**Robot vacuum cleaner for the home**

**Who and why**
- Households with hard floors and low rugs want them cleaned daily without attention.
- The machine must work under beds and sideboards, where an upright cleaner is awkward.

**Volume**
- 100,000 a year, built on our own appliance lines.

**Size and mass**
- Goes under furniture 90 mm off the floor and between legs 370 mm apart.
- At most 2.8 kg.

**Cleaning**
- 1000 Pa of suction at the fan.
- Sweeps at least 15 mm beyond the body's sides, to reach along walls.
- Holds 0.35 litre or 0.15 kg of dirt.

**Driving**
- At least 0.2 m/s.
- Rides over rug edges and floor strips 5 mm high.
- Notices furniture anywhere along its front half at a push of 5 N or less.
- Stops at stairs, in daylight and in the dark, and when it is picked up.

**Power**
- 14.4 V battery supply, as in the rest of our range.
- 1.1 hours a charge on hard floor, at a mean draw of 32 W.
- Must fit our dock: 19 V, 0.6 A, two sprung contacts 78 mm apart, touching the underside 119.5 mm ahead of the body's centre.
- Must also take our adaptor's 5.5 x 2.1 mm plug, centre positive.

**Use and care**
- Dry rooms, 5 to 40 °C, with dust, grit, long hair and pet hair.
- The owner clears dirt and hair without tools. A new battery may need a screwdriver.

**Standards**
- IEC 60335 for household appliances; IEC 62133 for the battery.

**Shop and suppliers**
- We have a toolroom, presses, machining, plastics moulding, painting and final assembly. Regular suppliers cover castings, springs, rubber, glass, foam, motors, batteries, wiring and populated circuit boards.

The designer's answer:

**Eighty millimetres from lid to floor**

Height rules everything, so I aim at 80 mm, 10 under the limit. I draw the machine on its back: lid at z = 0, underside at z = 70, floor at z = 80.

In plan I choose a circle of 330 mm. A square-fronted body as wide has corners 233 mm from its centre and needs a gap of about 467 mm to turn. The circle can turn away from a chair leg without a corner catching.

One roller lies between the two drive wheels, with the bin behind it. Battery and fan lie side by side ahead of it, and a caster carries the nose. Two rollers would clean carpet better, but the second needs another 43 mm of length. The housing would then reach y = 44, through the battery's bay, which starts at y = 18.5. The single roller puts the axle 21 mm behind the body's centre, so the nose sweeps a radius of 186 mm in a turn on the spot, 1 mm more than half the gap between the legs. I accept that: it drives straight through and turns beyond them.

**Wheels that stay down**

At 2.5 kg the machine weighs 24.5 N. I allow a fifth of that, 4.9 N, as drag on a rug. Each 64 mm wheel has 0.15 N·m rated, so the pair pushes with 2 x 0.15 / 0.032 = 9.4 N.

A small 12 V motor needs a large reduction. Four spur stages of 12 to 34 teeth give 64 to 1. Their centres add up to 4 x 13.7 = 54.8 mm, which is already a suspension arm. So the gearbox itself swings, on a collar round the motor, and drops the wheel 24 mm in 26 degrees. A planetary gearmotor would still need an arm to carry it. At 80 rpm the speed is 0.27 m/s.

A tension spring pulls a 31 mm horn on the arm. With the wheel up it pulls about 7.2 N, or 4 N at the tyre. Rated torque adds 0.15 / 0.0548 = 2.7 N. Together they stay below the estimated 7.6 N of sprung weight on each wheel, so the body does not rise at rated torque. Above about 0.2 N·m it does. A hanging wheel works a switch, which reports a lift.

The gear cases are PC-ABS and the gears acetal on steel pins. The headed steel axle runs in two sintered bushes, one on each side of its gear.

**Roller and side brushes**

The roller sweeps a radius of 21 mm about an axis 20 mm off the floor, so its bristles reach 1 mm into the pile. It turns at 1,300 rpm with 0.035 N·m rated, which is 1.7 N at the tips.

There are about 33 mm between the roller's housing and the shell, enough for a 27.7 mm motor lying crosswise. The drive needs 5.25 to 1. A belt alone, from a 16-groove pulley, would want 84 grooves on the roller: 53 mm across, far too large beside the floor. So a 3.5 to 1 gear pair comes first and the belt does only 1.5 to 1. The roller's pulley then fits a bulge of 15 mm radius, which clears the floor by 5 mm. The drive case is glass-filled nylon, because this motor runs hot on carpet. Ball bearings carry both ends of the roller.

Each side brush turns at 160 rpm through 32 to 1. Its 0.03 N·m gives 0.4 N at the tips, 78 mm out. The brush axes stand 108 mm from the centreline, so the tips reach x = 186, 21 mm beyond the body's side. The brushes snap onto square stubs.

**Air and dirt**

Dirt goes from the roller into the bin. Air rises through mesh, foam and a pleated filter, then runs forward through a flat duct to the fan and out at the side. A fan behind the bin would have a shorter duct but would take the bin's room. I buy a 20 W brushless blower rated at 1000 Pa and stand it on rubber mounts.

The bin is about 170 cm² inside and some 26 mm deep on average, so it encloses 0.44 litre. Two foam gaskets at its front push it back with about 14 N, which the latch must hold. The filters stay in the hinged lid when the tub is emptied.

**Power and senses**

Four 18650 cells give 14.4 V x 2.6 Ah = 37.4 Wh, or 1.17 h at 32 W. The pack brings its own protection and thermistor. Plated pads of 22.5 x 18 mm sit 78 mm apart for the dock, and the adaptor's socket is in the side wall.

The bumper floats on guide pins in fan-shaped slots, so it gives way to a push from ahead or from either shoulder. Two stainless leaves centre it. Three cliff sensors look down near the rim. The front one is about 39 mm ahead of the caster's contact, which leaves 0.14 s to stop. Each receiver is read with its lamp lit and dark, so that daylight cancels.

One board lies flat under the lid, with its sockets along the edges. Supplies, motors and signals have plugs of different pitch, so no lead fits a socket for another kind of load. Each wheel lead has slack for the arm's swing. The shell's lead has a loop, so the open shell can lie beside the chassis.

**Making and putting together**

At 100,000 a year, tools suit nearly every shape. Chassis, shell and bin are ABS with 2.4 mm walls and 0.6 degrees of draft. Most covers need only two plates and an edge gate; slides are kept for features that lie across the draw, such as hinge holes, catches and louvres. Gaskets are die-cut, charging pads and bumper leaves stamped, and tyres moulded onto their hubs.

The drives are built as modules. Side drives and housings go into the chassis from the lid's side, and the wheel arms from below. Fan, ducts, wall sensors, bump switches and board follow, then the bumper, and six screws close the shell. Battery, roller, bin and brushes go in last.

The owner takes out bin, roller guard, brushes and caster by hand. A wheel module is harder: its spring is hooked inside, so the shell must come off first.

**Against the brief**

- Height and gap: met at rated torque, 80 mm with the wheels on their upper stops, and 330 mm when driving straight through. But the motor bridges allow 0.35 N·m, at which each arm pushes with 4 + 6.4 = 10.4 N and lifts the body past the 10 mm to spare. Their limit must come down below 0.2 N·m.
- Mass: 2.5 kg estimated; to be weighed. The glass top takes 345 g of it, my choice for a hard, wipeable face.
- Suction: met by the blower's rating; what reaches the roller past a loaded filter is to be tested.
- Reach beyond the sides: about 21 mm with free bristles; what drag and wear leave of the 6 mm margin is to be tested.
- Dirt: to be tested. The bin encloses about 0.44 litre, but only about half of that lies below the inlet's sill; the flap must hold back the rest.
- Speed: met, 0.27 m/s.
- 5 mm edges: to be tested. The roller drive's bulge clears the floor by 5 mm, and by 5 + 5 = 10 when a strip comes under it, since the wheel beside it then stands on the strip too. A narrow strip comes under the side brushes' hubs once the caster has passed it, and would rub on hubs that cleared the floor by only 4. With stubs 7.2 mm long and 1.6 mm of plastic over their sockets, the hubs end at z = 74.5 and clear the floor by 80 - 74.5 = 5.5, or by 5.1 when the play of snaps and gears lets them sag. Moulding tolerances and tyre wear can use up that last 0.1 mm, so the hubs must become shorter. Whether the rubber arms, which end 2.7 mm off the floor, bend over the strip is to be tested. The caster's 11 mm radius needs 1.5 times its load to climb; with 6 N on it that is 9.2 N, which leaves the rated 9.4 N almost nothing for drag, so climbing takes momentum or a short spell above the rating.
- Bump at 5 N: to be tested all round. A bumper that stopped 8 degrees short of the body's widest points would leave 165 x sin 8 degrees = 23 mm blind at each end, so both ends run just past those points, into a gap in the shell's skirt. Whether a push square from the side trips a switch is to be tested too. The leaves add about 2 x 0.19 N/mm x 3 mm = 1.1 N over the stroke, on top of preload and switches.
- Stairs and lifting: to be tested. Nothing looks down at the rear, so it may back only over floor that it has just crossed.
- Supply: met, 14.4 V. Running time: to be tested, since 1.17 h at 32 W leaves only 6% for losses and ageing. With every motor at its rating the draw is about 42 W and the time 0.9 h. If the test falls short, the pack needs cells of more than 2600 mAh.
- Dock and adaptor: met in fit, with pads 2 x 39 = 78 mm apart and 119.5 mm ahead of the centre, and a 5.5 x 2.1 mm socket, centre positive. Not yet met in power: charging at 16.8 V x 0.6 A = 10.1 W and the logic's 1.3 W take all of the 19 x 0.6 = 11.4 W before losses, so the charge current must be set lower.
- Care without tools: met for bin, filters, roller, side brushes and caster; missed for hair wound round a drive wheel's axle, since the wheel is pressed on. The wheel must pull off by hand, once its module comes out from below without tools; how cover, spring and lead then let go has to be worked out. The battery door has two screws.
- Temperature, hair and both standards: to be tested.

There is no separate emergency stop. The main switch cuts every drive, and lifting the machine stops them.

To be done next; all four hold up the release, and the model that follows doesn't have the last two yet:

1. Push the bumper all round with 5 N.
2. Cross a 5 mm strip.
3. Find a wheel mounting that the owner can undo.
4. Shorten the side brushes' hubs, and lower the motor bridges' limit and the charge current.

design.py (build123d, millimetres) builds the pieces and their assembly, and ends with product, the parts list, where each made piece names the folder of its shop programs. Its other words: bodies: what moves as one, the first standing still; joins: how the copies of a body hold; joints: a tree, each at 0 in the pose drawn; stops: copies that meet at the end of a range; couples: gears, screws, belts and cables; followers: pushed along until they touch; springs: their two ends; cables: drawn only; order: each copy with the way it comes from, and how far; show: about six seconds of the product at work; bends: pressed aside as the other moves; limbs: a latch, tab or flap that bends as part of its piece; yearly: how many are made in a year; spec: the ratings, loads, sizes and flows of such a product; turn: leaves its place by turning; drives: what moves each axis; tools: tool points with their payload. Part 1 of 4:

FILE: design.py
"""Robot vacuum cleaner, lying on its back: the lid is at z = 0, the underside faces up and the front is +y."""

import functools
import math

from build123d import *


# Mouldings and fastenings
WALL = 2.4  # chassis, shell and bin
THIN = 1.6  # gear cases
DRAFT = 0.6
SEAM = 0.25  # gap round doors and covers
PILOT, CLEAR, BOSS = 2.3, 3.2, 6  # for 2.9 tapping screws
SMALL_PILOT, SMALL_CLEAR, SMALL_BOSS = 1.7, 2.5, 5  # for 2.2 tapping screws
PIN = 2  # gear pins
PRESS, LIGHT_PRESS, BRASS_PRESS = 0.08, 0.04, 0.02  # interference in plastic, under a knurl or groove, and in the brush motors' pinions
SNUG = 0.02  # interference in small, thin plastic eyes, which bear 1% of strain
BOND = 0.03  # play for retaining compound under the wheel pinions: pressing them on would load the encoders
SLIP = 0.05  # play of a gear pin that lies trapped between case and lid
PLAY, GEAR_PLAY = 0.2, 0.15  # running clearance of moulded bores, and of gears' bores and journals
MESH = 0.1  # gear centres are short by this, since the load pushes the wheels apart by their play
BARB = 0.35  # catch of the brushes' and the caster's snaps
LEAD_IN = 0.3  # chamfer of the holes that pins and gears must find
SIDES = (1, -1)  # right and left, seen from underneath

# Body
BODY_R = 165
RIM_R = 162.4
UNDER = 70  # the flat of the underside
GROUND = UNDER + 10  # where the floor lies in work
FLOOR = UNDER - WALL
FLAT_R, FLAT_Y, SLOPE = 130, 12, 12  # the flat, and the slope from it to the rim
SKIRT_Z = 59
NOSE_Z, NOSE_SLOPE = 64.2, 30  # bevel of the rim in front, which rides over sills up to the bumper's edge
EDGE_R = 5  # round of the lid's edge
RECESS_R, PLATE_T, PLATE_GAP, BED_T = 150, 2, 1.5, 0.5  # glass faceplate on a bed of foam tape
DECK = PLATE_T + WALL
LIP_Z = 6.7  # the shell's edge over bumper and bin
TOWER_Z = 17  # where the shell's bosses meet the chassis
WELLS = [(63, 103, 9), (-69.5, 23, 7), (151, -28, 7.5), (-151, -28, 7.5), (120, -85, 10), (-120, -85, 10)]  # x, y, diameter
MOP_HOLE = (108, -58)
LABEL = (5, 23.5, 64.5, 67)
BUTTON, BUTTON_R, BUTTON_TRAVEL = (0, 92), 9, 0.25
PANEL_ANGLE, PANEL_R, PANEL_HALF, PANEL_T = 204, 154, 22, 1.6  # recess for switch and socket
ROCKER_AT, JACK_AT, PANEL_Z = -11.5, 10, 32  # along the panel, so that the switch's tabs point past the wheel housing
ROCKER_TABS, RECEPTACLE_Z = (0, 7), (-13.5, -20.5, -28.5)
SERVICE_LOOP = (-97, -72, 12)  # spare lead, with which the shell is laid beside the chassis: x, y, radius

# Bumper
BUMPER_Y, BUMPER_TRAVEL = -1, 3  # where it ends at the sides, just past the widest points
BUMPER_TOP, FLANGE_T, FLANGE_R = 7, 2, 152
FRONT_R = (156.2, 158.8)  # the chassis wall behind it
GUIDE_R, GUIDE_ANGLES = 157.5, (23, 48, 132, 157)
EYE_HALF, EYE_Z = 100, (30, 44)  # infrared window
EYE_ANGLES, EYE_BOSS_R, EYE_BOARD_Z = (62, 90, 118), 141, 42  # wall sensors
EYE_PEG = (6, -3)  # clocks the sensor's board
LEAF_ANGLE, LEAF_BOSS_R, LEAF_Z = 81, 151, 46
LEAF_T, LEAF_W, LEAF_R, LEAF_BEND_R, LEAF_FOOT = 0.3, 8, 158.9, 1.8, 10
LEAF_KINK, LEAF_LONG, LEAF_TIP, LEAF_TIP_LONG = 4.5, 37.9, 25, 2.5
BUMP_SWITCH, BUMP_SWITCH_Z, BUMP_FACING, PUSHER_GAP = (124, 58), 10.9, 50, 0.15  # each switch faces its shoulder on that bearing
BUMPER_FAN = 60  # the slots let it give way so many degrees to either side of straight back

# Cliff sensors, caster and charging pads
CLIFFS = [(150, 90), (151.5, 16), (151.5, 164)]  # radius, bearing
CLIFF_FACE, CLIFF_CUP, CLIFF_H = (32, 9), (22, 7.2), 10.7
CLIFF_PANE, CLIFF_BLADE, CLIFF_SPREAD, CLIFF_PRISM = 1.2, (2, 6), 4.4, 26  # lamp and receiver stand so far from the middle; the prisms' angle
SENSOR_T = 1
CASTER_Y, CASTER_WELL_R, CASTER_R, CASTER_TRAIL, CASTER_TURN = 120, 23.5, 21.3, 9, -3
CASTER_Z, CASTER_TOP, CASTER_SEAT, CASTER_SOCKET, CASTER_LIP = GROUND - 11, 74, 48, 40, 32.4
CASTER_RAMP = (4.5, 18)  # the carrier's nose slopes from there into its well, and lifts the barrel onto a sill
CLIP = (9, 0.7, 3.34)  # DIN 6799 4: outside, thickness, mouth
BARREL_D, BARREL_W, BARREL_PIN, BARREL_PIN_L = 22, 23, 3, 40  # the well's wall keeps so long a pin in
STEM_D, STEM_HEAD, STEM_GROOVE, STEM_SEAT = 5, (7, 1.5), 4, 56
PAD_AT, PAD_SIZE, PAD_T, PAD_R, PAD_TAB = (39, 119.5), (22.5, 18), 0.4, 0.4, (6, 3)
PAD_FIELD = (-54.5, 105.5, 54.5, 133)

# Battery
DOOR, DOOR_T = (-63, 13, -3, 94.5), 2
DOOR_SCREWS, DOOR_SEAT, DOOR_TABS, DOOR_NOTCH = [(-10, 87.5), (-10, 20)], 67.5, (42, 72), (-3, 81)
BAY, BAY_Z = (-58.5, 18.5, -14.6, 90), 28.5
PACK, PACK_AT = (37, 70, 37), (-39, 54.25)  # four 18650 cells
PACK_PLUG = (20.2, -5, 26.5)  # on the pack, where the bay's lead is unplugged
LEAD_HOLE, BAY_RIBS = (-19, 32), (62, 72)

# Wheel modules
WHEEL_D, WHEEL_W, WHEEL_X, HUB_D = 64, 18, 101, 54
TREAD_BLOCKS, TREAD_DEPTH = 24, 2.2
WHEEL_MODULE, WHEEL_SMALL, WHEEL_BIG, WHEEL_STAGES = 0.6, 12, 34, 4
SMALL_ROOT_R, BIG_ROOT_R = 0.18, 0.33  # rounds at the roots of their moulded teeth
STAGE = WHEEL_MODULE * (WHEEL_SMALL + WHEEL_BIG) / 2 - MESH
ARM = WHEEL_STAGES * STAGE
PIVOT_Y, PIVOT_Z, DROP = 33.7, 48, 24
SWING = math.degrees(math.asin(DROP / ARM))
ARM_X, ARM_W, ARM_HALF, ARM_NOSE_R, ARM_TAIL_R = 120, 15.5, 13.1, 14.4, 14
ARM_RIM = ARM_W - THIN
GEAR_Z, GEAR_STEP, GEAR_FACE, LAST_FACE = 2.2, 2.3, 2, 4.4  # first wheel, step to the next, face widths
CLUSTER_L = GEAR_STEP + LAST_FACE - 0.1
COLLAR_R, COLLAR_L, COLLAR_DRAFT, SADDLES = 14.2, 24, 0.75, (98.1, 118.5)
HORN_R, HORN_LEAN, HORN_T, HORN_HALF = 31, 12, 2.5, 3.5
AXLE_D, AXLE_END_D, AXLE_SPAN, AXLE_STEP, AXLE_COLLAR = 3.95, 3.5, (-17.5, 16.6), -8.5, (5.4, 1)  # it runs in bushes of 4 as it is headed
GEAR_PIN_Z, GEAR_PIN_L = 1.1, 14
BUSH, LID_BUSH = (4, 8, 8), (4, 8, 3)  # sintered bushes on both sides of the axle's gear
# The spring gives 4 N at the tyre and the rated torque 2.7 N more, so the 7.6 N of sprung weight keep the arm on its upper stop up to 0.2 N m.
SPRING_D, SPRING_WIRE, SPRING_L, SPRING_POST = 6, 0.7, 60, 2.2
COVER = [(73.5, 57.5), (135, 57.5), (144.9, 25), (147.9, 20), (147.9, 15), (140.4, 15), (140.4, 22.5), (119.5, 22.5), (119.5, 17), (99, 17), (99, 7.5), (81, 7.5), (73.5, 15)]
COVER_SCREWS, COVER_SEAT, TRAY_Z = [(78, 52), (125, 52), (144, 18.7), (94.5, 16)], 65.4, 63.8
WHEEL_OPENING = [(99, -52.5), (123.3, -52.5), (123.3, -33.6), (137, -33.6), (140.4, -10), (140.4, 23), (138, 31), (138, 48.8), (80, 48.8), (80, 19.2), (99, 19.2)]
WHEEL_ROOM = [(98.8, -55.3), (123.5, -55.3), (123.5, -37), (140.6, -37), (140.6, 24), (138.2, 32), (138.2, 49.2), (98.8, 49.2)]
HOUSING_T, HOUSING_RIM, HOUSING_ROOF, HOOD_R = 1.8, 54, 30.5, 34.3
HOUSING_SCREWS = [(145.5, 0), (131, -41.9), (106, 54.1)]
LIFT_SWITCH, SWITCH_PRESSED = (122.9, 18), 7

# Side brushes
BRUSH_AT, BRUSH_TURN = (108, 77), {1: 26, -1: 15}
DISH_R, DISH_Z, HUB_WELL_R, HUB_WELL_Z = 35, 66.5, 16.6, 63.5
BRUSH_R, BRUSH_Z, BRUSH_TOP = 14, 65.3, 74.5  # the hub passes over a strip 5 high
LIMB_D, LIMB_Z, LIMB_RISE, LIMB_END = 6.5, 71, 11, 16.5  # the three rubber arms; they end 2.7 short of the floor, which only the bristles touch
TUFT_D, TUFT_L = 4, 50
TUFT_SEAT, TUFT_HEAD = 21, (5, 2)  # the root's fused head lies deep in the rubber
TUFT_TURNS = (180, 180, 180), (0, 0, 40)
STUB, STUB_L, STUB_SLIT, BARB_Z, BARB_W = 5, 7.2, 2.6, 5.3, 2.6  # square drive, slit into two barbed prongs
SIDE_MODULE, SIDE_TEETH = 0.5, (12, 60, 10, 64)
SIDE_IDLER = SIDE_MODULE * (SIDE_TEETH[2] + SIDE_TEETH[3]) / 2 - MESH
SIDE_MOTOR = SIDE_IDLER + SIDE_MODULE * (SIDE_TEETH[0] + SIDE_TEETH[1]) / 2 - MESH
SIDE_BEARING, SIDE_LUG = 127, (10.4, 19.4)
SIDE_SCREW, SIDE_PIN_Z, SIDE_PIN_L = (26.5, 17.3), 50.4, 10
SIDE_SEAM, SIDE_BASE = 51.4, HUB_WELL_Z - WALL

# Roller and its drive
ROLLER_Y, ROLLER_Z, BITE = -21.5, 60, 1  # the floor bends the bristles by BITE, and the blades by half of it
ROLLER_R = GROUND + BITE - ROLLER_Z
CORE_R, CORE_X, ROW_X, TWIST, FLANGE_D = 10.5, (-77.5, 74), (-74.6, 74), 90, 22.2
FLANGE_GAP = 0.7  # the frame is hollowed over the roller's flanges
GROOVE_R, RIDGE_R = 9.5, 11
PEG, PEG_L = 4.8, 6
CAP_X = (76.5, 82)
CHAMBER_R, CHAMBER_T, CHAMBER_X, CHAMBER_RIM = ROLLER_R + 0.3, 1.4, (-78, 88.4), 67.4
THROAT_HALF, THROAT_Y, SILL_Z = 69.5, -60.8, 56
RAMP_TOP, RAMP_END, RAMP_T = -58.6, 65.9, 1.5  # the slope from the scraper to the bin's inlet, at 45 degrees
CHAMBER_SCREWS, CHAMBER_LUG_Z = [(-30, 6), (22, 6), (93.5, -34), (-86, -52)], 54
BULGE_R = 15
DRIVE_X, DRIVE_DEPTH, DRIVE_PLATE = -81.8, 12.6, 2
DRIVE_MODULE, DRIVE_TEETH, PULLEY_TEETH = 0.6, (12, 42), (16, 24)
BELT_PITCH, BELT_TEETH, BELT_W, BELT_SPAN, BELT_AT = 2, 55, 4, 34.907, -9.2  # round-tooth belt, 110 long
IDLER_PIN, IDLER_PIN_Z = (3, 12), -13.1
ROLLER_TOOTH = 22  # the belt's tooth that lies in line with a blade
IDLER_BEARING, MOTOR_BEARING = -63, -150  # from the roller to the idler, and on to the motor
DRIVE_SCREWS, DRIVE_WELL, DRIVE_LUG = [(8, -15.5), (-5.5, -24), (-4.8, -43)], (-87, 7), (-87, -41)
FRAME, FRAME_TOP, FRAME_T = (-81.2, -60, 89.4, 5.2), 73.5, 2.2
MOUTH = [(-75, -1.5), (75, -1.5), (75, -33), (81, -38), (81, -46), (-75, -46), (-75, -41), (-77.5, -38), (-75, -34)]
FRAME_CREASE, FRAME_SCREWS, FRAME_SCREW_Y = -50.5, (-66, -21.5, 21.5, 66), -52.5
CATCH_X, CATCH_W, CATCH_Z, FINGER_Y = 62, 16.5, 64.5, 16.8
HOOK_X, HOOK_WINDOW = (74, 79.5), (64.3, 67.7)
SCRAPER_Z, SCRAPER_T, SCRAPER_TIP = 68.3, 1.5, (-33, GROUND + 0.2)  # its lip lies on the floor
SCRAPER_GAP, SPIGOT = 1.25, 4  # the clamp bar's spigots limit the rubber's squeeze

# Fan and ducts
FAN_AT, FAN_Z, FAN_INLET_R, IMPELLER_R = (30, 42), (19, 35), 13, 24
FAN_LUGS, GROMMET_H = [(2, 14), (6, 78), (63, 77)], 6
DUCT_T, SUCTION_Z, SUCTION_X, NOSE_R = 1.5, (5, 17.5), (-36, 52), 20
SUCTION_LUGS = [(-26, -16), (56.5, -38)]
EXHAUST_W, EXHAUST_PATH = 21, [(61.5, 14), (61.5, 2), (79, -16), (79, -52.5), (93, -66.5), (165, -66.5)]
FLARE_X, VENT_Y = 128, -63.3
EXHAUST_LUGS = [(45, 6), (133, -81.5)]
# The gaskets are of soft foam, 10 kPa at 25%, and are squeezed by 25 to 30%: the two at the bin's front push it back with about 14 N.
INLET_GASKET_T, OUTLET_GASKET_T, FAN_GASKET_T, GASKET_W = 3.2, 3.4, 2.2, 2.8

# Bought parts
HEADS = {2.2: (4.2, 1.8), 2.5: (5, 2.1), 2.9: (5.5, 2.4)}  # pan heads, across and high
WHEEL_MOTOR = (24.4, 30.8, 6.4, 1.5, 2, 8, 8.5)  # size 370: can, length, boss, its height, shaft, its length, screws from the axis
SIDE_CAN = (32, 19.5, 6.4, 1.5, 2, 8, 8.5)  # size 500
ROLLER_MOTOR = (27.7, 37.8, 10, 2, 2.3, 12, 8)  # size 385
LEVER_HINGE, LEVER_LONG, LEVER_SLOPE, LEVER_RANGE, SWITCH_T = (-5.4, 5.3, 2.9), 16, 12.5, 10.5, 5.8  # lever switch 13 x 6; it trips at 4 degrees
TACT_H, TACT_D, ROCKER_TILT = 7, 3.5, 10
WASHER = (3.2, 9, 0.8)  # ISO 7093, M3

# Bin
BIN_Y, BIN_HALF, BIN_STEP_Y, BIN_EAR, BIN_CORNER, BIN_GAP = -63, 99.4, -104, (117.3, -114), 11, 0.4
BIN_RIM, BIN_TOP, BIN_TRAY_T, HOOD_HALF = 39, 7, 1.6, 62
INLET_Z, OUTLET_Z, FLAP_T = 52.5, (9, 16), 0.3
SEAL_T, SEAL_GAP = 2, 1.4  # foam on the tub's rim, and the gap that it closes
TUB_RIM, BIN_DECK, HOOD_T = BIN_RIM + SEAL_GAP, BIN_RIM - 2 * BIN_TRAY_T, 2.2
HINGE, HINGE_X, HINGE_PIN_L, KNUCKLE, LID_OPEN = (BIN_Y + 2.9, BIN_RIM + SEAL_GAP / 2), 81, 12, 2.3, 192
CHIMNEY, FINGER_WELL = (6.8, -144.6), (9.5, -133)  # half width and front of the notches round the latch's tower and the lid's catch
LID_CATCH, LID_BARB, LID_LEDGE, LID_CATCH_TOP = (-4.8, -147.1, 4.8, -145.1), 0.8, 22, 10
BIN_GATE, GATE_PIP, GATE_DIMPLE = (0, -101), 2.4, 4.5  # the mark of the tub's gate
RAIL_X, RAIL_Z, RAIL_END = 56, 9.4, -147  # the flanks that guide the bin
FILTER, FILTER_Z = (-52, -128, 52, -72), (24, 34, 38.6, BIN_RIM)  # pleats, foam and mesh
FILTER_SEAL, FILTER_LEDGE = (2.5, 1.5), 22.9
SNAP_X, SNAP_Y, SNAP_W, SNAP_Z = 56.6, (FILTER[1] + FILTER[3]) / 2, 10, 46  # hooks of the filter's frame
BIN_SWITCH, BIN_SWITCH_Z = (-48, -56), 33
LATCH_Y, LATCH_HALF, LATCH_T, LATCH_SCREW = -140, (30.5, 38.5), 2, (0, -151)
LATCH_TIP, LATCH_CATCH, LATCH_RAMP, EYE_DEPTH = (-4.6, -162.6, 4.6, -159), 1.4, 26, 4  # the upright at its foot; its catch and lead-in; its guide
LATCH_BACK, LATCH_W, LATCH_TRAVEL, LATCH_WELL_Z, LATCH_POST_Z = -159.1, 40, 2.8, 50, 59.5

# Main board
BOARD = [(-85, 48), (0, 48), (12, 65), (50, 65), (55, 48), (85, 48), (85, 106), (65, 126), (-65, 126), (-85, 106)]
BOARD_T, BOARD_SCREWS, BOARD_POST = 1.6, [(-50, 64), (-24, 84), (13, 108)], (76, 72)
CLIFF_BOARD, CLIFF_SOCKET, EYE_BOARD, EYE_SOCKET = (-14, -4, 14, 4), (10.4, 0), (-10, -7, 10, 14.5), (-6.2, -2.2)
PLUG_Z = TOWER_Z - BOARD_T - 2.6
PITCHES = {"Micro-Fit": 3, "PH": 2, "GH": 1.25}  # supplies, 5 A; motors, 2 A; switches and sensors. No plug fits a socket of another kind of load
SOCKETS = {  # the middle of each socket's mouth on the board's edge, the way it faces, its poles and its series
    "battery": (-16, 48, 270, 3, "Micro-Fit"), "side panel": (-68, 48, 270, 4, "Micro-Fit"), "pads": (24, 126, 90, 2, "Micro-Fit"),
    "roller motor": (-44, 48, 270, 2, "PH"), "fan": (66, 48, 270, 4, "PH"), "bin switch": (-31, 48, 270, 2, "GH"),
    "right wheel": (85, 65, 0, 6, "PH"), "right brush": (85, 99, 0, 2, "PH"), "right bump": (85, 53, 0, 2, "GH"), "right lift": (85, 77, 0, 2, "GH"), "right cliff": (85, 87, 0, 4, "GH"),
    "left wheel": (-85, 65, 180, 6, "PH"), "left brush": (-85, 99, 180, 2, "PH"), "left bump": (-85, 53, 180, 2, "GH"), "left lift": (-85, 77, 180, 2, "GH"), "left cliff": (-85, 87, 180, 4, "GH"),
    "right eye": (58, 126, 90, 5, "GH"), "front eye": (7, 126, 90, 5, "GH"), "front cliff": (-7, 126, 90, 4, "GH"), "left eye": (-58, 126, 90, 5, "GH"),
}


# Sketches and features that many pieces share


def tan(angle):
    return math.tan(math.radians(angle))


def polar(radius, angle, centre=(0, 0)):
    return centre[0] + radius * math.cos(math.radians(angle)), centre[1] + radius * math.sin(math.radians(angle))


def both(points):
    """Points on the right side and their twins on the left."""
    return [(side * x, y) for side in SIDES for x, y in points]


def rect(x0, y0, x1, y1, radius=0):
    with BuildSketch() as sketch:
        with Locations(((x0 + x1) / 2, (y0 + y1) / 2)):
            Rectangle(abs(x1 - x0), abs(y1 - y0))
        if radius:
            fillet(sketch.vertices(), radius)
    return sketch.sketch


def pane(length, width, radius=0):
    return rect(-length / 2, -width / 2, length / 2, width / 2, radius)


def disc(radius, *centres):
    with BuildSketch() as sketch:
        with Locations(*centres or [(0, 0)]):
            Circle(radius)
    return sketch.sketch


def poly(points, radius=0, corners=None):
    """A polygon; the corners named by their numbers, or all, are rounded."""
    area = sum(a[0] * b[1] - a[1] * b[0] for a, b in zip(points, points[1:] + points[:1]))
    with BuildSketch() as sketch:
        Polygon(*points[:: 1 if area > 0 else -1], align=None)
        if radius:
            chosen = [points[k] for k in corners] if corners else points
            fillet([v for v in sketch.vertices() if any(math.dist((v.X, v.Y), p) < 0.01 for p in chosen)], radius)
    return sketch.sketch


def hull(*circles):
    """A band drawn round circles (x, y, radius), which are given anticlockwise."""
    touch = []
    for a, b in zip(circles, circles[1:] + circles[:1]):
        normal = math.degrees(math.atan2(b[1] - a[1], b[0] - a[0]) - math.acos((a[2] - b[2]) / math.dist(a[:2], b[:2])))
        touch.append(normal)
    with BuildSketch() as sketch:
        with BuildLine():
            for k, (a, b) in enumerate(zip(circles, circles[1:] + circles[:1])):
                middle = touch[k - 1] + (touch[k] - touch[k - 1]) % 360 / 2
                ThreePointArc(polar(a[2], touch[k - 1], a), polar(a[2], middle, a), polar(a[2], touch[k], a))
                Line(polar(a[2], touch[k], a), polar(b[2], touch[k], b))
        make_face()
    return sketch.sketch


def grown(outline, amount, kind=Kind.INTERSECTION):
    with BuildSketch() as sketch:
        add(outline)
        offset(amount=amount, kind=kind)
    return sketch.sketch


def paired(outline):
    """An outline on the right side and its twin on the left."""
    with BuildSketch() as sketch:
        add(outline)
        mirror(about=Plane.YZ)
    return sketch.sketch


def spots(outline, places):
    """An outline repeated at several places."""
    with BuildSketch() as sketch:
        with Locations(*places):
            add(outline)
    return sketch.sketch


def prism(outline, z0, z1, angle=DRAFT):
    """The outline extruded from z0, where it has its size, and narrowing toward z1 by the draft."""
    way, solids = (0, 0, 1 if z1 > z0 else -1), []
    for face in outline.faces():
        with BuildPart() as block:
            extrude(face.moved(Location((0, 0, z0))), abs(z1 - z0), dir=way)
            if angle:
                draft([f for f in block.faces() if abs(f.normal_at().Z) < 0.5], Plane((0, 0, z0), z_dir=way), angle)
        solids.append(block.solid())
    return solids


def pad(outline, z0, z1, angle=DRAFT):
    add(prism(outline, z0, z1, angle))


def pocket(outline, z0, z1, angle=DRAFT):
    add(prism(outline, z0, z1, angle), mode=Mode.SUBTRACT)


def trim(outline, z0, z1, angle=DRAFT):
    add(prism(outline, z0, z1, angle), mode=Mode.INTERSECT)


def bosses(points, tip, root, diameter=BOSS):
    """Round bosses that have their diameter at the tip."""
    pad(disc(diameter / 2, *points), tip, root, -DRAFT)


def holes(points, diameter, z0, z1):
    pocket(disc(diameter / 2, *points), z0, z1, 0)


def cored(points, diameter, z0, z1):
    """Deep pilot holes, with draft."""
    pocket(disc(diameter / 2 + 0.03, *points), z0, z1, 0.7)


def lead_in(points, diameter, mouth, way):
    """A chamfer at the mouth of holes that run up or down from there."""
    pocket(disc(diameter / 2 + LEAD_IN, *points), mouth, mouth + way * (LEAD_IN + 0.1), 45)


def seat(at, diameter, mouth, bottom, land=2.8, taper=2):
    """A bore for a press fit: straight at its bottom, with a tapered lead-in."""
    start = bottom + math.copysign(land, mouth - bottom)
    holes([at], diameter, start, bottom)
    pocket(disc(diameter / 2, at), start, mouth, -taper)


def across(profile, x0, x1, mode=Mode.ADD):
    """A profile in y and z, extruded along x."""
    extrude(Plane.YZ.offset(x0) * profile, x1 - x0, dir=(1, 0, 0), mode=mode)


def turned(profile, mode=Mode.ADD, at=(0, 0)):
    """A profile of radius and height, revolved about an upright axis."""
    revolve(Plane((*at, 0), x_dir=(1, 0, 0), z_dir=(0, -1, 0)) * profile, Axis((*at, 0), (0, 0, 1)), mode=mode)


def arch(y, z, radius, to):
    """A round-ended slot that opens toward the height "to", with drafted sides."""
    way = 1 if to > z else -1
    start, flare = polar(radius, -way * 1.5), abs(to - z) * tan(1.5)
    with BuildSketch() as sketch:
        with BuildLine():
            ThreePointArc((y + start[0], z + start[1]), (y, z - way * radius), (y - start[0], z + start[1]))
            Polyline((y - start[0], z + start[1]), (y - radius - flare, to), (y + radius + flare, to), (y + start[0], z + start[1]))
        make_face()
    return sketch.sketch


def gear(module, teeth, shift, root_r=0):
    """Involute spur teeth of 20 degrees, one of them on the x axis, thinned for backlash; root_r rounds their roots."""
    pitch, pressure = module * teeth / 2, math.radians(20)
    addendum, thinning = (0.9, 0.1) if shift > 0 else (1, 0.2)  # of a pinion, or of a wheel
    base, tip, root = pitch * math.cos(pressure), pitch + module * (addendum + shift), pitch - module * (1.25 - shift)
    involute = lambda angle: math.tan(angle) - angle
    half = lambda r: math.degrees((math.pi / 2 + 2 * shift * math.tan(pressure) - thinning) / teeth + involute(pressure) - involute(math.acos(min(base / r, 1))))
    start = base if base > root + 0.1 else root
    flank = (start, (start + tip) / 2, tip)
    with BuildSketch() as sketch:
        with BuildLine(mode=Mode.PRIVATE) as tooth:
            for way in SIDES:
                ThreePointArc(*[polar(r, way * half(r)) for r in flank])
                if start > root:
                    Line(polar(root, way * half(start)), polar(start, way * half(start)))
            ThreePointArc(polar(tip, -half(tip)), (tip, 0), polar(tip, half(tip)))
            ThreePointArc(polar(root, half(start)), polar(root, 180 / teeth), polar(root, 360 / teeth - half(start)))
        make_face([edge.moved(Location((0, 0, 0), 360 * k / teeth)) for k in range(teeth) for edge in tooth.edges()])
        if root_r:
            fillet([v for v in sketch.vertices() if math.hypot(v.X, v.Y) < root + 0.01], root_r)
    return sketch.sketch


def meshed(turn, teeth, bearing, mate_teeth):
    """How far the mate is turned that lies on that bearing from a gear, so that their teeth interleave."""
    return bearing + 180 + (180 - (turn - bearing) * teeth) / mate_teeth


def belly_z(x, y):
    return UNDER - max(0, math.hypot(x, y - FLAT_Y) - FLAT_R) * tan(SLOPE)


@functools.cache
def belly(inset=0):
    """All that lies on the lid's side of the underside, or of a face so far inside it."""
    top, reach = UNDER - inset, 200
    with BuildPart() as body:
        turned(poly([(0, -10), (reach, -10), (reach, top - (reach - FLAT_R) * tan(SLOPE)), (FLAT_R, top), (0, top)]), at=(0, FLAT_Y))
    return body.part


def bin_plan(gap=0):
    """The bin's front, sides and ears, open toward the tail; with a gap, its bay."""
    (ear_x, ear_y), tail = BIN_EAR, -180
    right = [(BIN_HALF, BIN_Y), (BIN_HALF, BIN_STEP_Y), (2 * ear_x - BIN_HALF, 2 * ear_y - BIN_STEP_Y), (2 * ear_x - BIN_HALF, tail)]
    plan = poly(right + [(-x, y) for x, y in right[::-1]], BIN_CORNER, (0, 7))
    return grown(plan, gap) if gap else plan


def hood_plan(gap=0):
    """The raised part of the bin's lid, which widens toward the tail."""
    right = [(HOOD_HALF, BIN_Y), (BIN_EAR[0] - 3, BIN_EAR[1] - 1), (BIN_EAR[0] - 3, -180)]
    plan = poly(right + [(-x, y) for x, y in right[::-1]])
    return grown(plan, gap) if gap else plan


def radial(radius, angle, z=0):
    """A place on a bearing from the middle, with its y axis pointing outward."""
    return Location((*polar(radius, angle), z), angle - 90)


def cliff_z(radius, angle):
    """The height of a cliff window's face, just under the slope."""
    return round(belly_z(*polar(radius + CLIFF_FACE[1] / 2, angle)) - 0.4, 1)


def side_drive(side):
    """Where a side brush's gear case lies: its x axis runs from the brush to the motor."""
    return Location((side * BRUSH_AT[0], BRUSH_AT[1], 0), 90 + side * (SIDE_BEARING - 90))


def flat_at(place, x, y):
    point = (place * Location((x, y, 0))).position
    return point.X, point.Y


def side_lugs():
    return [flat_at(side_drive(side), SIDE_LUG[0], way * SIDE_LUG[1]) for side in SIDES for way in SIDES]


def pegs(at):
    """The two pegs on which a lever switch is pressed."""
    return [(at[0] + way * 3.25, at[1]) for way in SIDES]


def bump_place():
    """The right bump switch in plan; its lever faces along its y."""
    return Location((*BUMP_SWITCH, 0), BUMP_FACING - 90)


def eye_pegs():
    return [flat_at(radial(EYE_BOSS_R, a), -EYE_PEG[0], EYE_PEG[1]) for a in EYE_ANGLES]


# Chassis, shell and bumper


def chassis_inside():
    """The walls, bosses and backings that stand on the chassis floor."""
    with BuildPart() as inside:
        front = (disc(FRONT_R[1]) - disc(FRONT_R[0])) & rect(-BODY_R, BUMPER_Y - 4, BODY_R, BODY_R)
        pad(front, UNDER, BUMPER_TOP + FLANGE_T + 0.1)
        pocket(spots(pane(22, 10), [radial(GUIDE_R, a) for a in EYE_ANGLES]), 0, EYE_BOARD_Z)
        pocket(spots(pane(LEAF_FOOT + 1.3, 10), [radial(GUIDE_R, a) for a in (LEAF_ANGLE, 180 - LEAF_ANGLE)]), 0, LEAF_Z + 1.6)
        bosses([polar(GUIDE_R, a) for a in GUIDE_ANGLES], DECK + 0.6, UNDER, 3)  # pins that guide and stop the bumper
        bump_pegs = both([flat_at(bump_place(), *at) for at in pegs((0, 0))])
        pad(paired(bump_place() * pane(6.5, 2.4)), UNDER, BUMP_SWITCH_Z)
        bosses(bump_pegs, BUMP_SWITCH_Z, UNDER, 3)
        pad(paired(bump_place() * rect(-0.6, 0, 0.6, 9)), BUMP_SWITCH_Z + 1.5, UNDER, -DRAFT)  # buttress of the switch's pillar
        pad(disc(1 + PRESS / 2, *bump_pegs), BUMP_SWITCH_Z, BUMP_SWITCH_Z - 5.5, 0)

        pad(disc(DISH_R + WALL, *both([BRUSH_AT])) & disc(GUIDE_R), UNDER, DISH_Z - WALL)
        pad(disc(HUB_WELL_R + WALL, *both([BRUSH_AT])), UNDER, SIDE_BASE)
        pad(paired(grown(poly(COVER), WALL, Kind.ARC)), UNDER, TRAY_Z - WALL)
        pad(paired(grown(poly(WHEEL_ROOM), HOUSING_T + 0.2) - poly(WHEEL_ROOM) - rect(130, 26, 150, 60)), UNDER, HOUSING_RIM)
        bosses(both(COVER_SCREWS + HOUSING_SCREWS), HOUSING_RIM, UNDER)
        bosses(side_lugs(), SIDE_SEAM + THIN, UNDER)

        pad(grown(rect(*DOOR, 2), WALL), UNDER, FLOOR - DOOR_T)
        pad(disc(11.5, DOOR_NOTCH), UNDER, FLOOR - 1.5)
        pad(grown(rect(*BAY, 2), WALL), UNDER, BAY_Z - WALL)
        pad(disc(6.5, *DOOR_SCREWS), UNDER, DOOR_SEAT - 3.6)
        bosses(DOOR_SCREWS, DOOR_SEAT - 12, UNDER)
        pad(paired(rect(CATCH_X - 11.2, FRAME[3], CATCH_X + 11.2, FINGER_Y + 2.2)), UNDER, CATCH_Z)

        pad(disc(CASTER_WELL_R + WALL, (0, CASTER_Y)), UNDER, CASTER_SEAT + 3.1)
        pad(disc(7.6, (0, CASTER_Y)), UNDER, CASTER_SEAT - WALL)
        pad(disc(5, (0, CASTER_Y)), CASTER_SEAT, CASTER_SOCKET)
        pad(spots(disc(3.9) & pane(10, 3.6), [(0, CASTER_Y)]), CASTER_SOCKET, CASTER_LIP - 0.7)  # the bore parts it into two fingers, which catch the caster's stem
        for radius, angle in CLIFFS:
            place, face = radial(radius, angle), cliff_z(radius, angle)
            pad(place * pane(CLIFF_FACE[0] + 4, 16, 4) & disc(GUIDE_R), UNDER, face - 3.2)
            pad(place * rect(-13, -5.6, 13, 9, 2) & disc(GUIDE_R), UNDER, face - CLIFF_H)

        for x, y, diameter in WELLS:
            pad(disc(diameter / 2 + 2, (x, y)), UNDER, TOWER_Z)
        pad(disc(5.5, DRIVE_WELL), UNDER, CHAMBER_LUG_Z)
        bosses(CHAMBER_SCREWS + [DRIVE_LUG], CHAMBER_LUG_Z, UNDER)
        pad(spots(rect(0, -2, 4.5, 2), CHAMBER_SCREWS[2:3]), UNDER, CHAMBER_LUG_Z)
        bosses(FAN_LUGS, FAN_Z[1] + 2, UNDER)
        bosses(EXHAUST_LUGS, FAN_Z[1], UNDER)
        bosses(BOARD_SCREWS[:2], TOWER_Z, BAY_Z)
        bosses(BOARD_SCREWS[2:], TOWER_Z, CASTER_SEAT + 4, 5.5)
        bosses([BOARD_POST], TOWER_Z, UNDER, 3)
        bosses([polar(EYE_BOSS_R, a) for a in EYE_ANGLES], EYE_BOARD_Z, UNDER, SMALL_BOSS)
        bosses(eye_pegs(), EYE_BOARD_Z, UNDER, 3)
        pad(disc(1, *eye_pegs()), EYE_BOARD_Z, EYE_BOARD_Z - 2, 3)
        bosses([polar(LEAF_BOSS_R, a) for a in (LEAF_ANGLE, 180 - LEAF_ANGLE)], LEAF_Z, UNDER, SMALL_BOSS)
        bosses(both([MOP_HOLE]), UNDER - 6, UNDER)
        add(belly(WALL / 2), mode=Mode.INTERSECT)
    return inside.part


def chassis_room():
    """The hollow of the dish, which leaves the bay's walls and a lip under the shell's skirt."""
    with BuildPart() as room:
        lip = (disc(170) - disc(RIM_R - WALL)) & rect(-170, -120, 170, BUMPER_Y - 4)
        lip -= radial(PANEL_R, PANEL_ANGLE) * pane(2 * PANEL_HALF + 7, 40)
        pad(disc(166) - bin_plan(BIN_GAP + 1.8), 30, HOUSING_RIM)
        pad(disc(168) - bin_plan(BIN_GAP + 1.8 + (HOUSING_RIM - 30) * tan(DRAFT)) - lip, HOUSING_RIM, UNDER)
        add(belly(WALL), mode=Mode.INTERSECT)
    return room.part


def hook_core():
    """The windows in the bay's front wall that take the guard's hooks."""
    with BuildPart() as core:
        extrude(Plane.XZ.offset(-FRAME[1]) * paired(rect(HOOK_X[0] - 0.8, HOOK_WINDOW[0], HOOK_X[1] + 0.8, HOOK_WINDOW[1])), 3)
        extrude(Plane.XZ.offset(3 - FRAME[1]) * rect(-HOOK_X[1] - 2, HOOK_WINDOW[0] - 2, HOOK_X[1] + 2, HOOK_WINDOW[1]), 150)
    return core.part


def make_chassis(slides=True):
    with BuildPart() as chassis:
        pad(disc(RIM_R) - bin_plan(BIN_GAP), BIN_RIM + 0.2, UNDER + 1)
        add(belly(), mode=Mode.INTERSECT)
        add(chassis_room(), mode=Mode.SUBTRACT)
        add(chassis_inside())
        bulge = disc(BULGE_R, (ROLLER_Y, ROLLER_Z)) & rect(-50, UNDER - 1, 0, 80)
        across(bulge, -WHEEL_X, FRAME[0] + 1)  # over the roller's drive
        turned(poly([(RIM_R + 1, NOSE_Z - tan(NOSE_SLOPE)), (RIM_R + 1, UNDER), (RIM_R - (UNDER - NOSE_Z) / tan(NOSE_SLOPE), UNDER)]), Mode.SUBTRACT)

        # Recesses of the underside
        above = UNDER + 6
        pocket(disc(DISH_R + 2.8, *both([BRUSH_AT])), above, DISH_Z, 20)
        pocket(disc(HUB_WELL_R, *both([BRUSH_AT])), DISH_Z + 0.5, HUB_WELL_Z)
        pad(disc(HUB_WELL_R - 1, *both([BRUSH_AT])) - disc(HUB_WELL_R - 2, *both([BRUSH_AT])), HUB_WELL_Z, DISH_Z - 0.5, 0)  # hair guard
        pocket(paired(grown(poly(COVER), SEAM)), above, TRAY_Z)
        pocket(grown(rect(*DOOR, 2), SEAM), above, UNDER - DOOR_T)
        pocket(disc(9.5, DOOR_NOTCH), above, UNDER - 1.5)
        pocket(disc(4.6, *DOOR_SCREWS), above, DOOR_SEAT - THIN)
        pocket(rect(*BAY, 2) - spots(pane(10, 1.6), [(BAY[2], y) for y in BAY_RIBS]), UNDER, BAY_Z)
        pocket(paired(rect(CATCH_X - 9, 0, CATCH_X + 9, FINGER_Y)), above, CATCH_Z + WALL)
        pocket(rect(*LABEL, 2), above, UNDER - 0.3)
        pocket(grown(rect(*PAD_FIELD, 1), 0.5) - grown(rect(*PAD_FIELD, 1), -0.5), UNDER + 1, UNDER - 0.9, 0)
        pocket(disc(CASTER_WELL_R, (0, CASTER_Y)), UNDER + 1, CASTER_SEAT + 5.5)
        pocket(disc(5.3, (0, CASTER_Y)), UNDER, CASTER_SEAT)
        for radius, angle in CLIFFS:
            place, face = radial(radius, angle), cliff_z(radius, angle)
            pocket(place * grown(pane(*CLIFF_FACE, 3), SEAM), above, face - 1.2)
            pocket(place * grown(pane(*CLIFF_CUP, 1), SEAM), face, face - CLIFF_H - 0.5)
        for x, y, diameter in WELLS:
            pocket(disc(diameter / 2, (x, y)), UNDER + 1, TOWER_Z + WALL)
        pocket(disc(3.5, DRIVE_WELL), UNDER + 1, CHAMBER_LUG_Z + WALL)
        holes(both([MOP_HOLE]), 2.5, above, UNDER - 4)

        # Openings
        pocket(paired(poly(WHEEL_OPENING)), above, HOUSING_RIM - 1)
        pocket(grown(rect(*FRAME, 1), SEAM + 0.1), above, CATCH_Z - 1)
        pocket(paired(rect(CATCH_X - 8.8, 0, CATCH_X + 8.8, 6.4)), above, CATCH_Z - 1)
        pocket(rect(-THROAT_HALF - 4, BIN_Y - 1, THROAT_HALF + 4, BIN_Y + 3.5), 30, SILL_Z)
        pocket(paired(rect(THROAT_HALF + 3, BIN_Y - 4, HINGE_X + HINGE_PIN_L / 2 + 2, BIN_Y + 3.5)), 30, HINGE[1] + 5)  # for the bin's hinges
        across(disc(BULGE_R - 2.1, (ROLLER_Y, ROLLER_Z)) & rect(-50, FLOOR - 0.1, 0, 80), -WHEEL_X + 4.4, FRAME[0] + 2, Mode.SUBTRACT)
        pocket(spots(pane(9, 11), [(DOOR[0] + 0.6, y) for y in DOOR_TABS]), FLOOR - DOOR_T - 1, UNDER - DOOR_T + 0.4, 0)
        pocket(spots(pane(1.2, PAD_SIZE[1] + 0.6), both([(PAD_AT[0] + way * (PAD_SIZE[0] / 2 - 0.5), PAD_AT[1]) for way in SIDES])), above, FLOOR - 0.5, 0)
        pocket(spots(pane(6, 12, 2), [LEAD_HOLE]), BAY_Z + 1, BAY_Z - WALL - 1)
        holes(both([BRUSH_AT]), 11.4, above, SIDE_BASE - 1)
        bore, lip = STEM_D / 2 + 0.03, STEM_D / 2 - BARB
        fingers = [(bore, CASTER_LIP + 0.8), (lip, CASTER_LIP + 0.15), (lip - 0.01, CASTER_LIP - 0.2), (lip + 0.8, CASTER_LIP - 1)]
        turned(poly([(0, CASTER_SEAT + 1), (bore + 0.16, CASTER_SEAT + 1), *fingers, (0, CASTER_LIP - 1)]), Mode.SUBTRACT, (0, CASTER_Y))

        # Screw holes, cored as deep as a pin bears
        holes([w[:2] for w in WELLS], CLEAR, TOWER_Z + 3, TOWER_Z - 1)
        holes([DRIVE_WELL], CLEAR, UNDER, CHAMBER_LUG_Z - 1)
        holes(both(COVER_SCREWS), PILOT, UNDER, HOUSING_RIM + 1.2)
        holes(DOOR_SCREWS, PILOT, UNDER, DOOR_SEAT - 10.5)
        holes(both(HOUSING_SCREWS), PILOT, HOUSING_RIM, HOUSING_RIM + 8.2)
        holes(side_lugs(), PILOT, SIDE_SEAM, DISH_Z - 2)
        holes(CHAMBER_SCREWS + [DRIVE_LUG], PILOT, CHAMBER_LUG_Z, FLOOR)
        cored(FAN_LUGS + EXHAUST_LUGS, PILOT, FAN_Z[1], FAN_Z[1] + 21)
        holes(BOARD_SCREWS[:2], PILOT, TOWER_Z, BAY_Z - WALL)
        cored(BOARD_SCREWS[2:], PILOT, TOWER_Z, TOWER_Z + 21)
        cored([polar(EYE_BOSS_R, a) for a in EYE_ANGLES[::2]], SMALL_PILOT, EYE_BOARD_Z, EYE_BOARD_Z + 15)
        holes([polar(EYE_BOSS_R, EYE_ANGLES[1])], SMALL_PILOT, EYE_BOARD_Z, CASTER_SEAT + 3.1)
        cored([polar(LEAF_BOSS_R, a) for a in (LEAF_ANGLE, 180 - LEAF_ANGLE)], SMALL_PILOT, LEAF_Z, LEAF_Z + 15)
        if slides:
            add(hook_core(), mode=Mode.SUBTRACT)
    return chassis.part


def shell_body(inset=0):
    """The top shell's outer form, or its hollow. In front it stands back by the bumper's travel."""
    top, rim = BODY_R - SKIRT_Z * tan(DRAFT) - inset, BODY_R - inset + 2 * tan(DRAFT)
    profile = poly([(0, inset), (top + inset * tan(DRAFT), inset), (rim, SKIRT_Z + 2), (0, SKIRT_Z + 2)], EDGE_R - inset, (1,))
    middle = -(BUMPER_TRAVEL + 0.2) / 2
    with BuildPart() as body:
        turned(profile)
        trim(rect(-170, -170, 170, middle), SKIRT_Z + 3, -1, 0)
        mirror(about=Plane.XZ.offset(-middle))
    return body.part


def panel_place(along=0):
    """A place on the side panel's outer face, with z pointing out of the robot and x toward the underside."""
    return radial(PANEL_R, PANEL_ANGLE, DECK) * Rot(-DRAFT, 0, 0) * Location(Plane((along, PANEL_T, PANEL_Z - DECK), x_dir=(0, 0, 1), z_dir=(0, 1, 0)))


def panel_core():
    """The panel's flat seat, the rocker's cut-out of 19.4 x 13 and the socket's hole."""
    with BuildPart() as core:
        pad(pane(27, 2 * PANEL_HALF - 5, 2), 0, 60, -1)
        with Locations((0, ROCKER_AT)):
            pad(pane(19.4, 13), 0, -PANEL_T - 0.8, 0)
        pad(disc(4.1, (0, JACK_AT)), 0, -PANEL_T - 0.8, 0)
    return core.part.moved(panel_place())


def vent_core():
    """The exhaust louvres, which blow toward the tail, square to the side panel's slide."""
    mouth = Plane((math.sqrt(BODY_R**2 - VENT_Y**2) - 1.2, VENT_Y, sum(FAN_Z) / 2), x_dir=(*polar(1, PANEL_ANGLE - 180), 0), z_dir=(*polar(1, PANEL_ANGLE + 90), 0))
    with BuildPart() as core:
        pad(spots(pane(2.8, 13, 1), [(4 * k - 10, 0) for k in range(6)]), -18, 17, 0)
        pad(pane(26, 16, 2), 16, 160, 0)
    return core.part.moved(Location(mouth))


def make_top_shell(slides=True):
    recess = radial(PANEL_R, PANEL_ANGLE)
    with BuildPart() as inside:
        pad(disc(RECESS_R + WALL), 0, DECK)
        bosses([w[:2] for w in WELLS], TOWER_Z, 0, BOSS + 0.6)
        pad(disc(BUTTON_R + 4.2, BUTTON) - disc(BUTTON_R + 2.5, BUTTON), 0, DECK + 3)
        pad((hood_plan(2.6) - hood_plan(0.7)) & rect(-170, -112, 170, BIN_Y - 1), 0, FILTER_Z[0] - 1)  # the bay's slanting walls
        pad(paired(rect(34, -145, 35.4, BIN_Y - 2) + rect(74, -128, 75.4, -82)), 0, BIN_TOP - 0.25)  # rails over the bin
        rail = [(RAIL_X + PLAY, BIN_Y - 2), (RAIL_X + PLAY, RAIL_END + 6), (RAIL_X + 1, RAIL_END), (RAIL_X + 2, RAIL_END), (RAIL_X + 2, BIN_Y - 2)]
        pad(paired(poly(rail)), 0, RAIL_Z - 0.3)  # these run in the lid's grooves, so that the bin cannot cock
        pad(spots(pane(1.4, 24), [(FAN_AT[0] + x, FAN_AT[1]) for x in (-8, 8)]), 0, SUCTION_Z[0])
        bosses(both([(LIFT_SWITCH[0] - 1.5, LIFT_SWITCH[1] + 2.5)]), HOUSING_ROOF - HOUSING_T - SWITCH_T - 0.3, 0, 3)  # these keep the switches on their pegs
        bosses([(BIN_SWITCH[0], BIN_SWITCH[1] - 1.5)], BIN_SWITCH_Z - SWITCH_T - 0.3, 0, 3)
        pad(recess * rect(-PANEL_HALF - 2.6, -0.05, PANEL_HALF + 2.6, 14), 0, SKIRT_Z)
        add(shell_body(WALL / 2), mode=Mode.INTERSECT)
    with BuildPart() as shell:
        add(shell_body())
        add(shell_body(WALL), mode=Mode.SUBTRACT)
        add(inside.part)
        pocket(rect(-180, -180, 180, 180), SKIRT_Z + 5, SKIRT_Z)
        pocket(rect(-170, BUMPER_Y - BUMPER_TRAVEL - 0.6, 170, 180) - disc(RECESS_R - 10), SKIRT_Z + 1, LIP_Z)
        pocket(rect(-BIN_EAR[0] - 1.3, -180, BIN_EAR[0] + 1.3, BIN_EAR[1] + 4) - disc(RIM_R - 4), SKIRT_Z + 1, LIP_Z)
        pocket(recess * rect(-PANEL_HALF - 0.6, 1.55, PANEL_HALF + 0.6, 20), SKIRT_Z + 1, LIP_Z)
        pocket(recess * rect(-PANEL_HALF, 2.4, PANEL_HALF, 20) & disc(RIM_R - 0.6), LIP_Z, WALL + 0.6)
        across(poly([(-RIM_R - 3, LIP_Z - 3 * tan(LATCH_RAMP)), (1 - RIM_R, LIP_Z + tan(LATCH_RAMP)), (-RIM_R - 3, LIP_Z + tan(LATCH_RAMP))]), -7, 7, Mode.SUBTRACT)  # lead-in for the latch
        pocket(disc(RECESS_R), -1, PLATE_T + BED_T)
        holes([BUTTON], 2 * BUTTON_R + 0.5, 0, DECK + 1)
        cored([w[:2] for w in WELLS], PILOT, TOWER_Z, DECK)
        if slides:
            add([panel_core(), vent_core()], mode=Mode.SUBTRACT)
    return shell.part


def make_faceplate():
    with BuildPart() as plate:
        pad(disc(RECESS_R - PLATE_GAP) - disc(BUTTON_R + PLATE_GAP, BUTTON), 0, PLATE_T, 0)
    return plate.part


def make_plate_bed():
    """Foam sheet, sticky on both sides; it holds the splinters too if the glass breaks."""
    with BuildPart() as bed:
        pad(disc(RECESS_R - PLATE_GAP - 1) - disc(BUTTON_R + PLATE_GAP + 1, BUTTON), PLATE_T, PLATE_T + BED_T, 0)
    return bed.part


def make_button():
    """A cap that is pressed on the start switch's plunger, with room over its flange so that it never holds the switch down."""
    flange = DECK + 0.3
    with BuildPart() as button:
        pad(disc(BUTTON_R), flange, 0.5)
        chamfer(button.faces().sort_by(Axis.Z)[0].edges(), 0.5)
        pad(disc(BUTTON_R + 2), flange, flange + 1.2, 0)
        pocket(disc(BUTTON_R - 1.5), DECK + 2, 2)
        plunger = TOWER_Z - BOARD_T - TACT_H
        bosses([(0, 0)], plunger + 2.6, 1, 5.8)
        holes([(0, 0)], TACT_D - SNUG, plunger + 3, plunger)
        pocket(disc(1.2), plunger, 2)
    return button.part


def bumper_body(inset=0):
    """The bumper's outer face, or one so far inside it."""
    with BuildPart() as body:
        top = BUMPER_TOP + min(inset, FLANGE_T)
        radius = lambda z: BODY_R - inset - (SKIRT_Z - z) * tan(DRAFT)
        turned(poly([(0, top), (radius(top), top), (radius(UNDER), UNDER), (0, UNDER)], 2.5 - min(inset, 2), (1,)))
    return body.part


def eye_core(gap=0):
    """The window's opening with its rebate, drawn out to the front."""
    z0, z1 = EYE_Z
    with BuildPart() as rebate:
        extrude(Plane.XZ * rect(-EYE_HALF - 2 + gap, z0 - 2 + gap, EYE_HALF + 2 - gap, z1 + 2 - gap, 5), -200)
        add(bumper_body(1.1 - gap / 2), mode=Mode.SUBTRACT)
    with BuildPart() as core:
        extrude(Plane.XZ * rect(-EYE_HALF + gap, z0 + gap, EYE_HALF - gap, z1 - gap, 3), -200)
        add(bumper_body(3), mode=Mode.SUBTRACT)
        add(rebate.part)
    return core.part


def bumper_slot():
    """A fan round a guide pin. The leaves push the pin into its point, which centres the bumper; each far side stops it after the same stroke at a switch."""
    stroke, pin = BUMPER_TRAVEL * math.sin(math.radians(BUMP_FACING)), 1.58
    x, y = polar(stroke / math.cos(math.radians(BUMP_FACING - 90 + BUMPER_FAN)), 90 - BUMPER_FAN)
    return hull((0, 0, pin), (x, y, pin), (0, BUMPER_TRAVEL, pin), (-x, y, pin))


def make_bumper(slides=True):
    with BuildPart() as bumper:
        add(bumper_body())
        add(bumper_body(2.2), mode=Mode.SUBTRACT)
        tip = polar(LEVER_LONG, LEVER_SLOPE, LEVER_HINGE)
        pushers = paired(bump_place() * rect(tip[0] - 3.7, tip[1] + 0.15 + PUSHER_GAP, tip[0] + 3.3, tip[1] + 7))
        pocket(disc(FLANGE_R) - pushers, BUMPER_TOP + 3, BUMPER_TOP - 1, 0)
        pocket(spots(bumper_slot(), [polar(GUIDE_R, a) for a in GUIDE_ANGLES]), BUMPER_TOP - 1, BUMPER_TOP + FLANGE_T + 0.01, 0)
        pocket(rect(-180, -180, 180, BUMPER_Y + 0.6), UNDER + 1, 0)
        add(belly(WALL + 0.5), mode=Mode.INTERSECT)
        if slides:
            add(eye_core(), mode=Mode.SUBTRACT)
    return bumper.part


def make_bumper_window():
    with BuildPart() as window:
        add(eye_core(0.1))
        add(bumper_body(), mode=Mode.INTERSECT)
        add(bumper_body(2.2), mode=Mode.SUBTRACT)
    return window.part

def make_bumper_spring_right():
    """A leaf that stands outside the front wall, on a foot that is screwed to a boss; the screw is its origin."""
    reach, radius, half = LEAF_R - LEAF_BOSS_R, LEAF_BEND_R, LEAF_FOOT / 2
    with BuildPart() as leaf:
        with BuildSketch(Plane.XY.offset(radius + 2)):
            with BuildLine():
                kink = (half + 2, reach + LEAF_T / 2)
                knee = polar(LEAF_LONG, -LEAF_KINK, kink)
                FilletPolyline((-half, kink[1]), kink, knee, polar(LEAF_TIP_LONG, -LEAF_KINK - LEAF_TIP, knee), radius=radius + LEAF_T / 2)
            trace(line_width=LEAF_T)
        extrude(amount=LEAF_W)
        outer = poly([(-4, -LEAF_T), (reach + LEAF_T, -LEAF_T), (reach + LEAF_T, radius + 2), (-4, radius + 2)], radius + LEAF_T, (1,))
        across(outer - poly([(-5, 0), (reach, 0), (reach, 9), (-5, 9)], radius, (1,)), -half, half)
        holes([(0, 0)], SMALL_CLEAR, 1, -1)
    return leaf.part


def make_bumper_spring_left():
    return handed(make_bumper_spring_right())


def handed(right, about=Plane.YZ):
    """The left-hand twin of a piece."""
    with BuildPart() as left:
        mirror(right, about=about)
    return left.part


def make_battery_door():
    with BuildPart() as door:
        pad(rect(*DOOR, 2) - rect(-CATCH_X - 10, 0, -CATCH_X + 9.2, FINGER_Y + 0.2), UNDER - DOOR_T, UNDER, 0)
        pad(disc(4.3, *DOOR_SCREWS), UNDER - DOOR_T, DOOR_SEAT - THIN)
        pad(spots(pane(5, 10), [(DOOR[0], y) for y in DOOR_TABS]), UNDER - DOOR_T + 0.2, FLOOR - 1, 0)  # tabs
        pocket(disc(3, *DOOR_SCREWS), UNDER + 1, DOOR_SEAT)
        holes(DOOR_SCREWS, CLEAR, UNDER, FLOOR - 3)
    return door.part


def make_battery_pad():
    with BuildPart() as foam:
        pad(pane(28, 56, 3), 0, 4, 0)
    return foam.part


def pad_path(bent=True):
    """Half of a charging pad's centre line: across its face, down through the floor, and inward along the tab."""
    x, z = PAD_SIZE[0] / 2 - PAD_T / 2, -WALL - PAD_T / 2
    rounding = (PAD_R + PAD_T / 2) * (2 - math.pi / 2)
    return [(x, PAD_T / 2), (x, z), (x - PAD_TAB[1], z)] if bent else [(x, PAD_T / 2), (x, z - PAD_TAB[1] + rounding)]


def make_charging_pad(bent=True):
    half = pad_path(bent)
    with BuildPart() as contact:
        with BuildSketch(Plane.XZ):
            with BuildLine():
                FilletPolyline(*[(-x, z) for x, z in half[::-1]], *half, radius=PAD_R + PAD_T / 2)
            trace(line_width=PAD_T)
        extrude(amount=PAD_SIZE[1] / 2, both=True)
        pocket(pane(40, 40) - pane(50, PAD_TAB[0]), -1.4, -10, 0)  # the legs narrow to tabs
    return contact.part


def make_cliff_window():
    """A pane of infrared-clear plastic, slotted for the holder's blade. Two prisms turn the lamp's and the receiver's axes so that they cross on the floor."""
    inner, outer = CLIFF_SPREAD - 1.7, CLIFF_SPREAD + 1.7
    wedge = poly([(inner, -CLIFF_PANE), (inner, -CLIFF_PANE - (outer - inner) * tan(CLIFF_PRISM)), (outer, -CLIFF_PANE)])
    with BuildPart() as window:
        pad(pane(*CLIFF_FACE, 3), -CLIFF_PANE, 0, 0)
        extrude(Plane.XZ * paired(wedge), 1.7, both=True)
        pocket(grown(pane(*CLIFF_BLADE), 0.05), 0, -CLIFF_PANE, 0)
    return window.part


def make_cliff_holder():
    """Black, with a cell each for lamp and receiver. The wall between them takes the board's screw and runs on through the window as a blade."""
    with BuildPart() as holder:
        pad(pane(*CLIFF_CUP, 1), -CLIFF_PANE, -CLIFF_H)
        pad(pane(*CLIFF_BLADE), -CLIFF_PANE, 0, 0)
        pocket(grown(pane(*CLIFF_CUP), -1.2) - pane(4, 10), -CLIFF_H - 0.1, -CLIFF_PANE - 1)
        pocket(spots(pane(3.6, 3.6), both([(CLIFF_SPREAD, 0)])), 0, -CLIFF_H / 2, 0)
        cored([(0, 0)], SMALL_PILOT, -CLIFF_H, -CLIFF_PANE - 1)
    return holder.part


def caster_ramp(inset=0):
    """What the slope takes off the carrier's nose, or off the hollow under it."""
    (y, angle), top, far = CASTER_RAMP, CASTER_TOP - inset, CASTER_R + 1
    with BuildPart() as wedge:
        across(poly([(y, top), (far, top - (far - y) * tan(angle)), (far, GROUND), (y, GROUND)]), -far, far)
    return wedge.part


def make_caster_carrier(slides=True):
    opening = rect(-BARREL_W / 2 - 0.8, -CASTER_R - 1, BARREL_W / 2 + 0.8, 10) & disc(25, (0, -CASTER_TRAIL + BARREL_D / 2 + 2 - 25))
    ears = rect(-15, -CASTER_TRAIL - 2.2, 15, -CASTER_TRAIL + 2.2)
    floor = CASTER_Z - BARREL_D / 2 - 1
    with BuildPart() as carrier:
        turned(poly([(0, floor - WALL), (CASTER_R, floor - WALL), (CASTER_R - 0.2, CASTER_TOP), (0, CASTER_TOP)], 2, (2,)))
        add(caster_ramp(), mode=Mode.SUBTRACT)
        hollow = (disc(CASTER_R - 2) & rect(-30, -CASTER_TRAIL + 4.2, 30, 30)) - grown(opening, 2) - disc(6.5)
        add([room - caster_ramp(2) for room in prism(hollow, floor - 3, CASTER_TOP - 2)], mode=Mode.SUBTRACT)
        pocket(paired(rect(BARREL_W / 2 + 2.4, -CASTER_TRAIL - 1.5, 30, -CASTER_TRAIL + 5)) & disc(CASTER_R - 2.2), floor - 3, CASTER_Z - 4)
        pad(disc(4.8), floor - WALL, CASTER_SEAT + CLIP[1])
        pocket(opening + rect(-CASTER_R, -CASTER_R - 1, CASTER_R, -15.6), CASTER_TOP + 1, floor)
        pocket(ears, CASTER_TOP + 1, CASTER_Z - 2)
        holes([(0, 0)], STEM_HEAD[0] + 0.3, floor + 3, STEM_SEAT)
        holes([(0, 0)], STEM_D + PLAY, floor, CASTER_SEAT)
        if slides:
            across(disc((BARREL_PIN - PRESS) / 2, (-CASTER_TRAIL, CASTER_Z)), -25, 25, Mode.SUBTRACT)
    return carrier.part


def make_caster_barrel():
    half, radius = BARREL_W / 2, BARREL_D / 2
    with BuildSketch() as profile:
        with BuildLine():
            ThreePointArc((radius - 2.5, -half), (radius, 0), (radius - 2.5, half))
            Polyline((radius - 2.5, half), (0, half), (0, -half), (radius - 2.5, -half))
        make_face()
    with BuildPart() as barrel:
        turned(profile.sketch)
        for way in SIDES:  # cored from both ends
            pocket(disc(radius - 4) - disc(3.2), way * (half + 0.1), way * 1, 1)
            pocket(disc((BARREL_PIN + PLAY) / 2), 0, way * half, -DRAFT)
    return barrel.part


def stem_grooves():
    """Where the grooves for the clip and for the chassis's fingers begin and end, from the seat of the stem's head."""
    clip, fingers = CASTER_SEAT - STEM_SEAT - PLAY, CASTER_LIP + 0.8 - STEM_SEAT - PLAY
    return (clip + CLIP[1] + 0.05, clip - 0.05), (fingers, fingers - 1.5)


def stem_profile(groove=True):
    """Radius and height, from the seat of the stem's head toward its tip."""
    start, radius = stem_grooves()[1][0], STEM_D / 2
    neck = [at for a, b in stem_grooves() for at in ((radius, a), (STEM_GROOVE / 2, a), (STEM_GROOVE / 2, b), (radius, b))] * groove
    head = [(0, STEM_HEAD[1]), (STEM_HEAD[0] / 2 - 0.3, STEM_HEAD[1]), (STEM_HEAD[0] / 2, STEM_HEAD[1] - 0.3), (STEM_HEAD[0] / 2, 0), (radius, 0)]
    return head + neck + [(radius, start - 2.8), (radius - 0.6, start - 3.8), (0, start - 3.8)]


def make_caster_stem():
    with BuildPart() as stem:
        turned(poly(stem_profile()))
    return stem.part


# Wheel modules. An arm's own x runs from pivot to axle, its z outboard; the right arm's y points to the lid.


def arm_bosses():
    """The three screws of an arm's gear case: ahead of the pinion, under the axle and on its back."""
    return [(-9, 0), polar(ARM_TAIL_R + 0.4, SWING - 90, (ARM, 0)), (ARM - 15, ARM_HALF + 1.3)]


def arm_plan():
    body = hull((0, 0, ARM_HALF), (ARM, 0, ARM_HALF)) + disc(ARM_NOSE_R) + disc(ARM_TAIL_R, (ARM, 0))
    return body + disc(SMALL_BOSS / 2 + 0.2, *arm_bosses()[1:])


def arm_room(inset=0):
    return hull((0, 0, ARM_HALF - THIN - inset), (ARM, 0, ARM_HALF - THIN - inset))


def gear_pins():
    return [(k * STAGE, 0) for k in range(1, WHEEL_STAGES)]


def gear_z(k):
    """Where the k-th large wheel begins; each lies one step further outboard."""
    return GEAR_Z + k * GEAR_STEP


def horn_eye():
    return polar(HORN_R, 90 + SWING - HORN_LEAN)
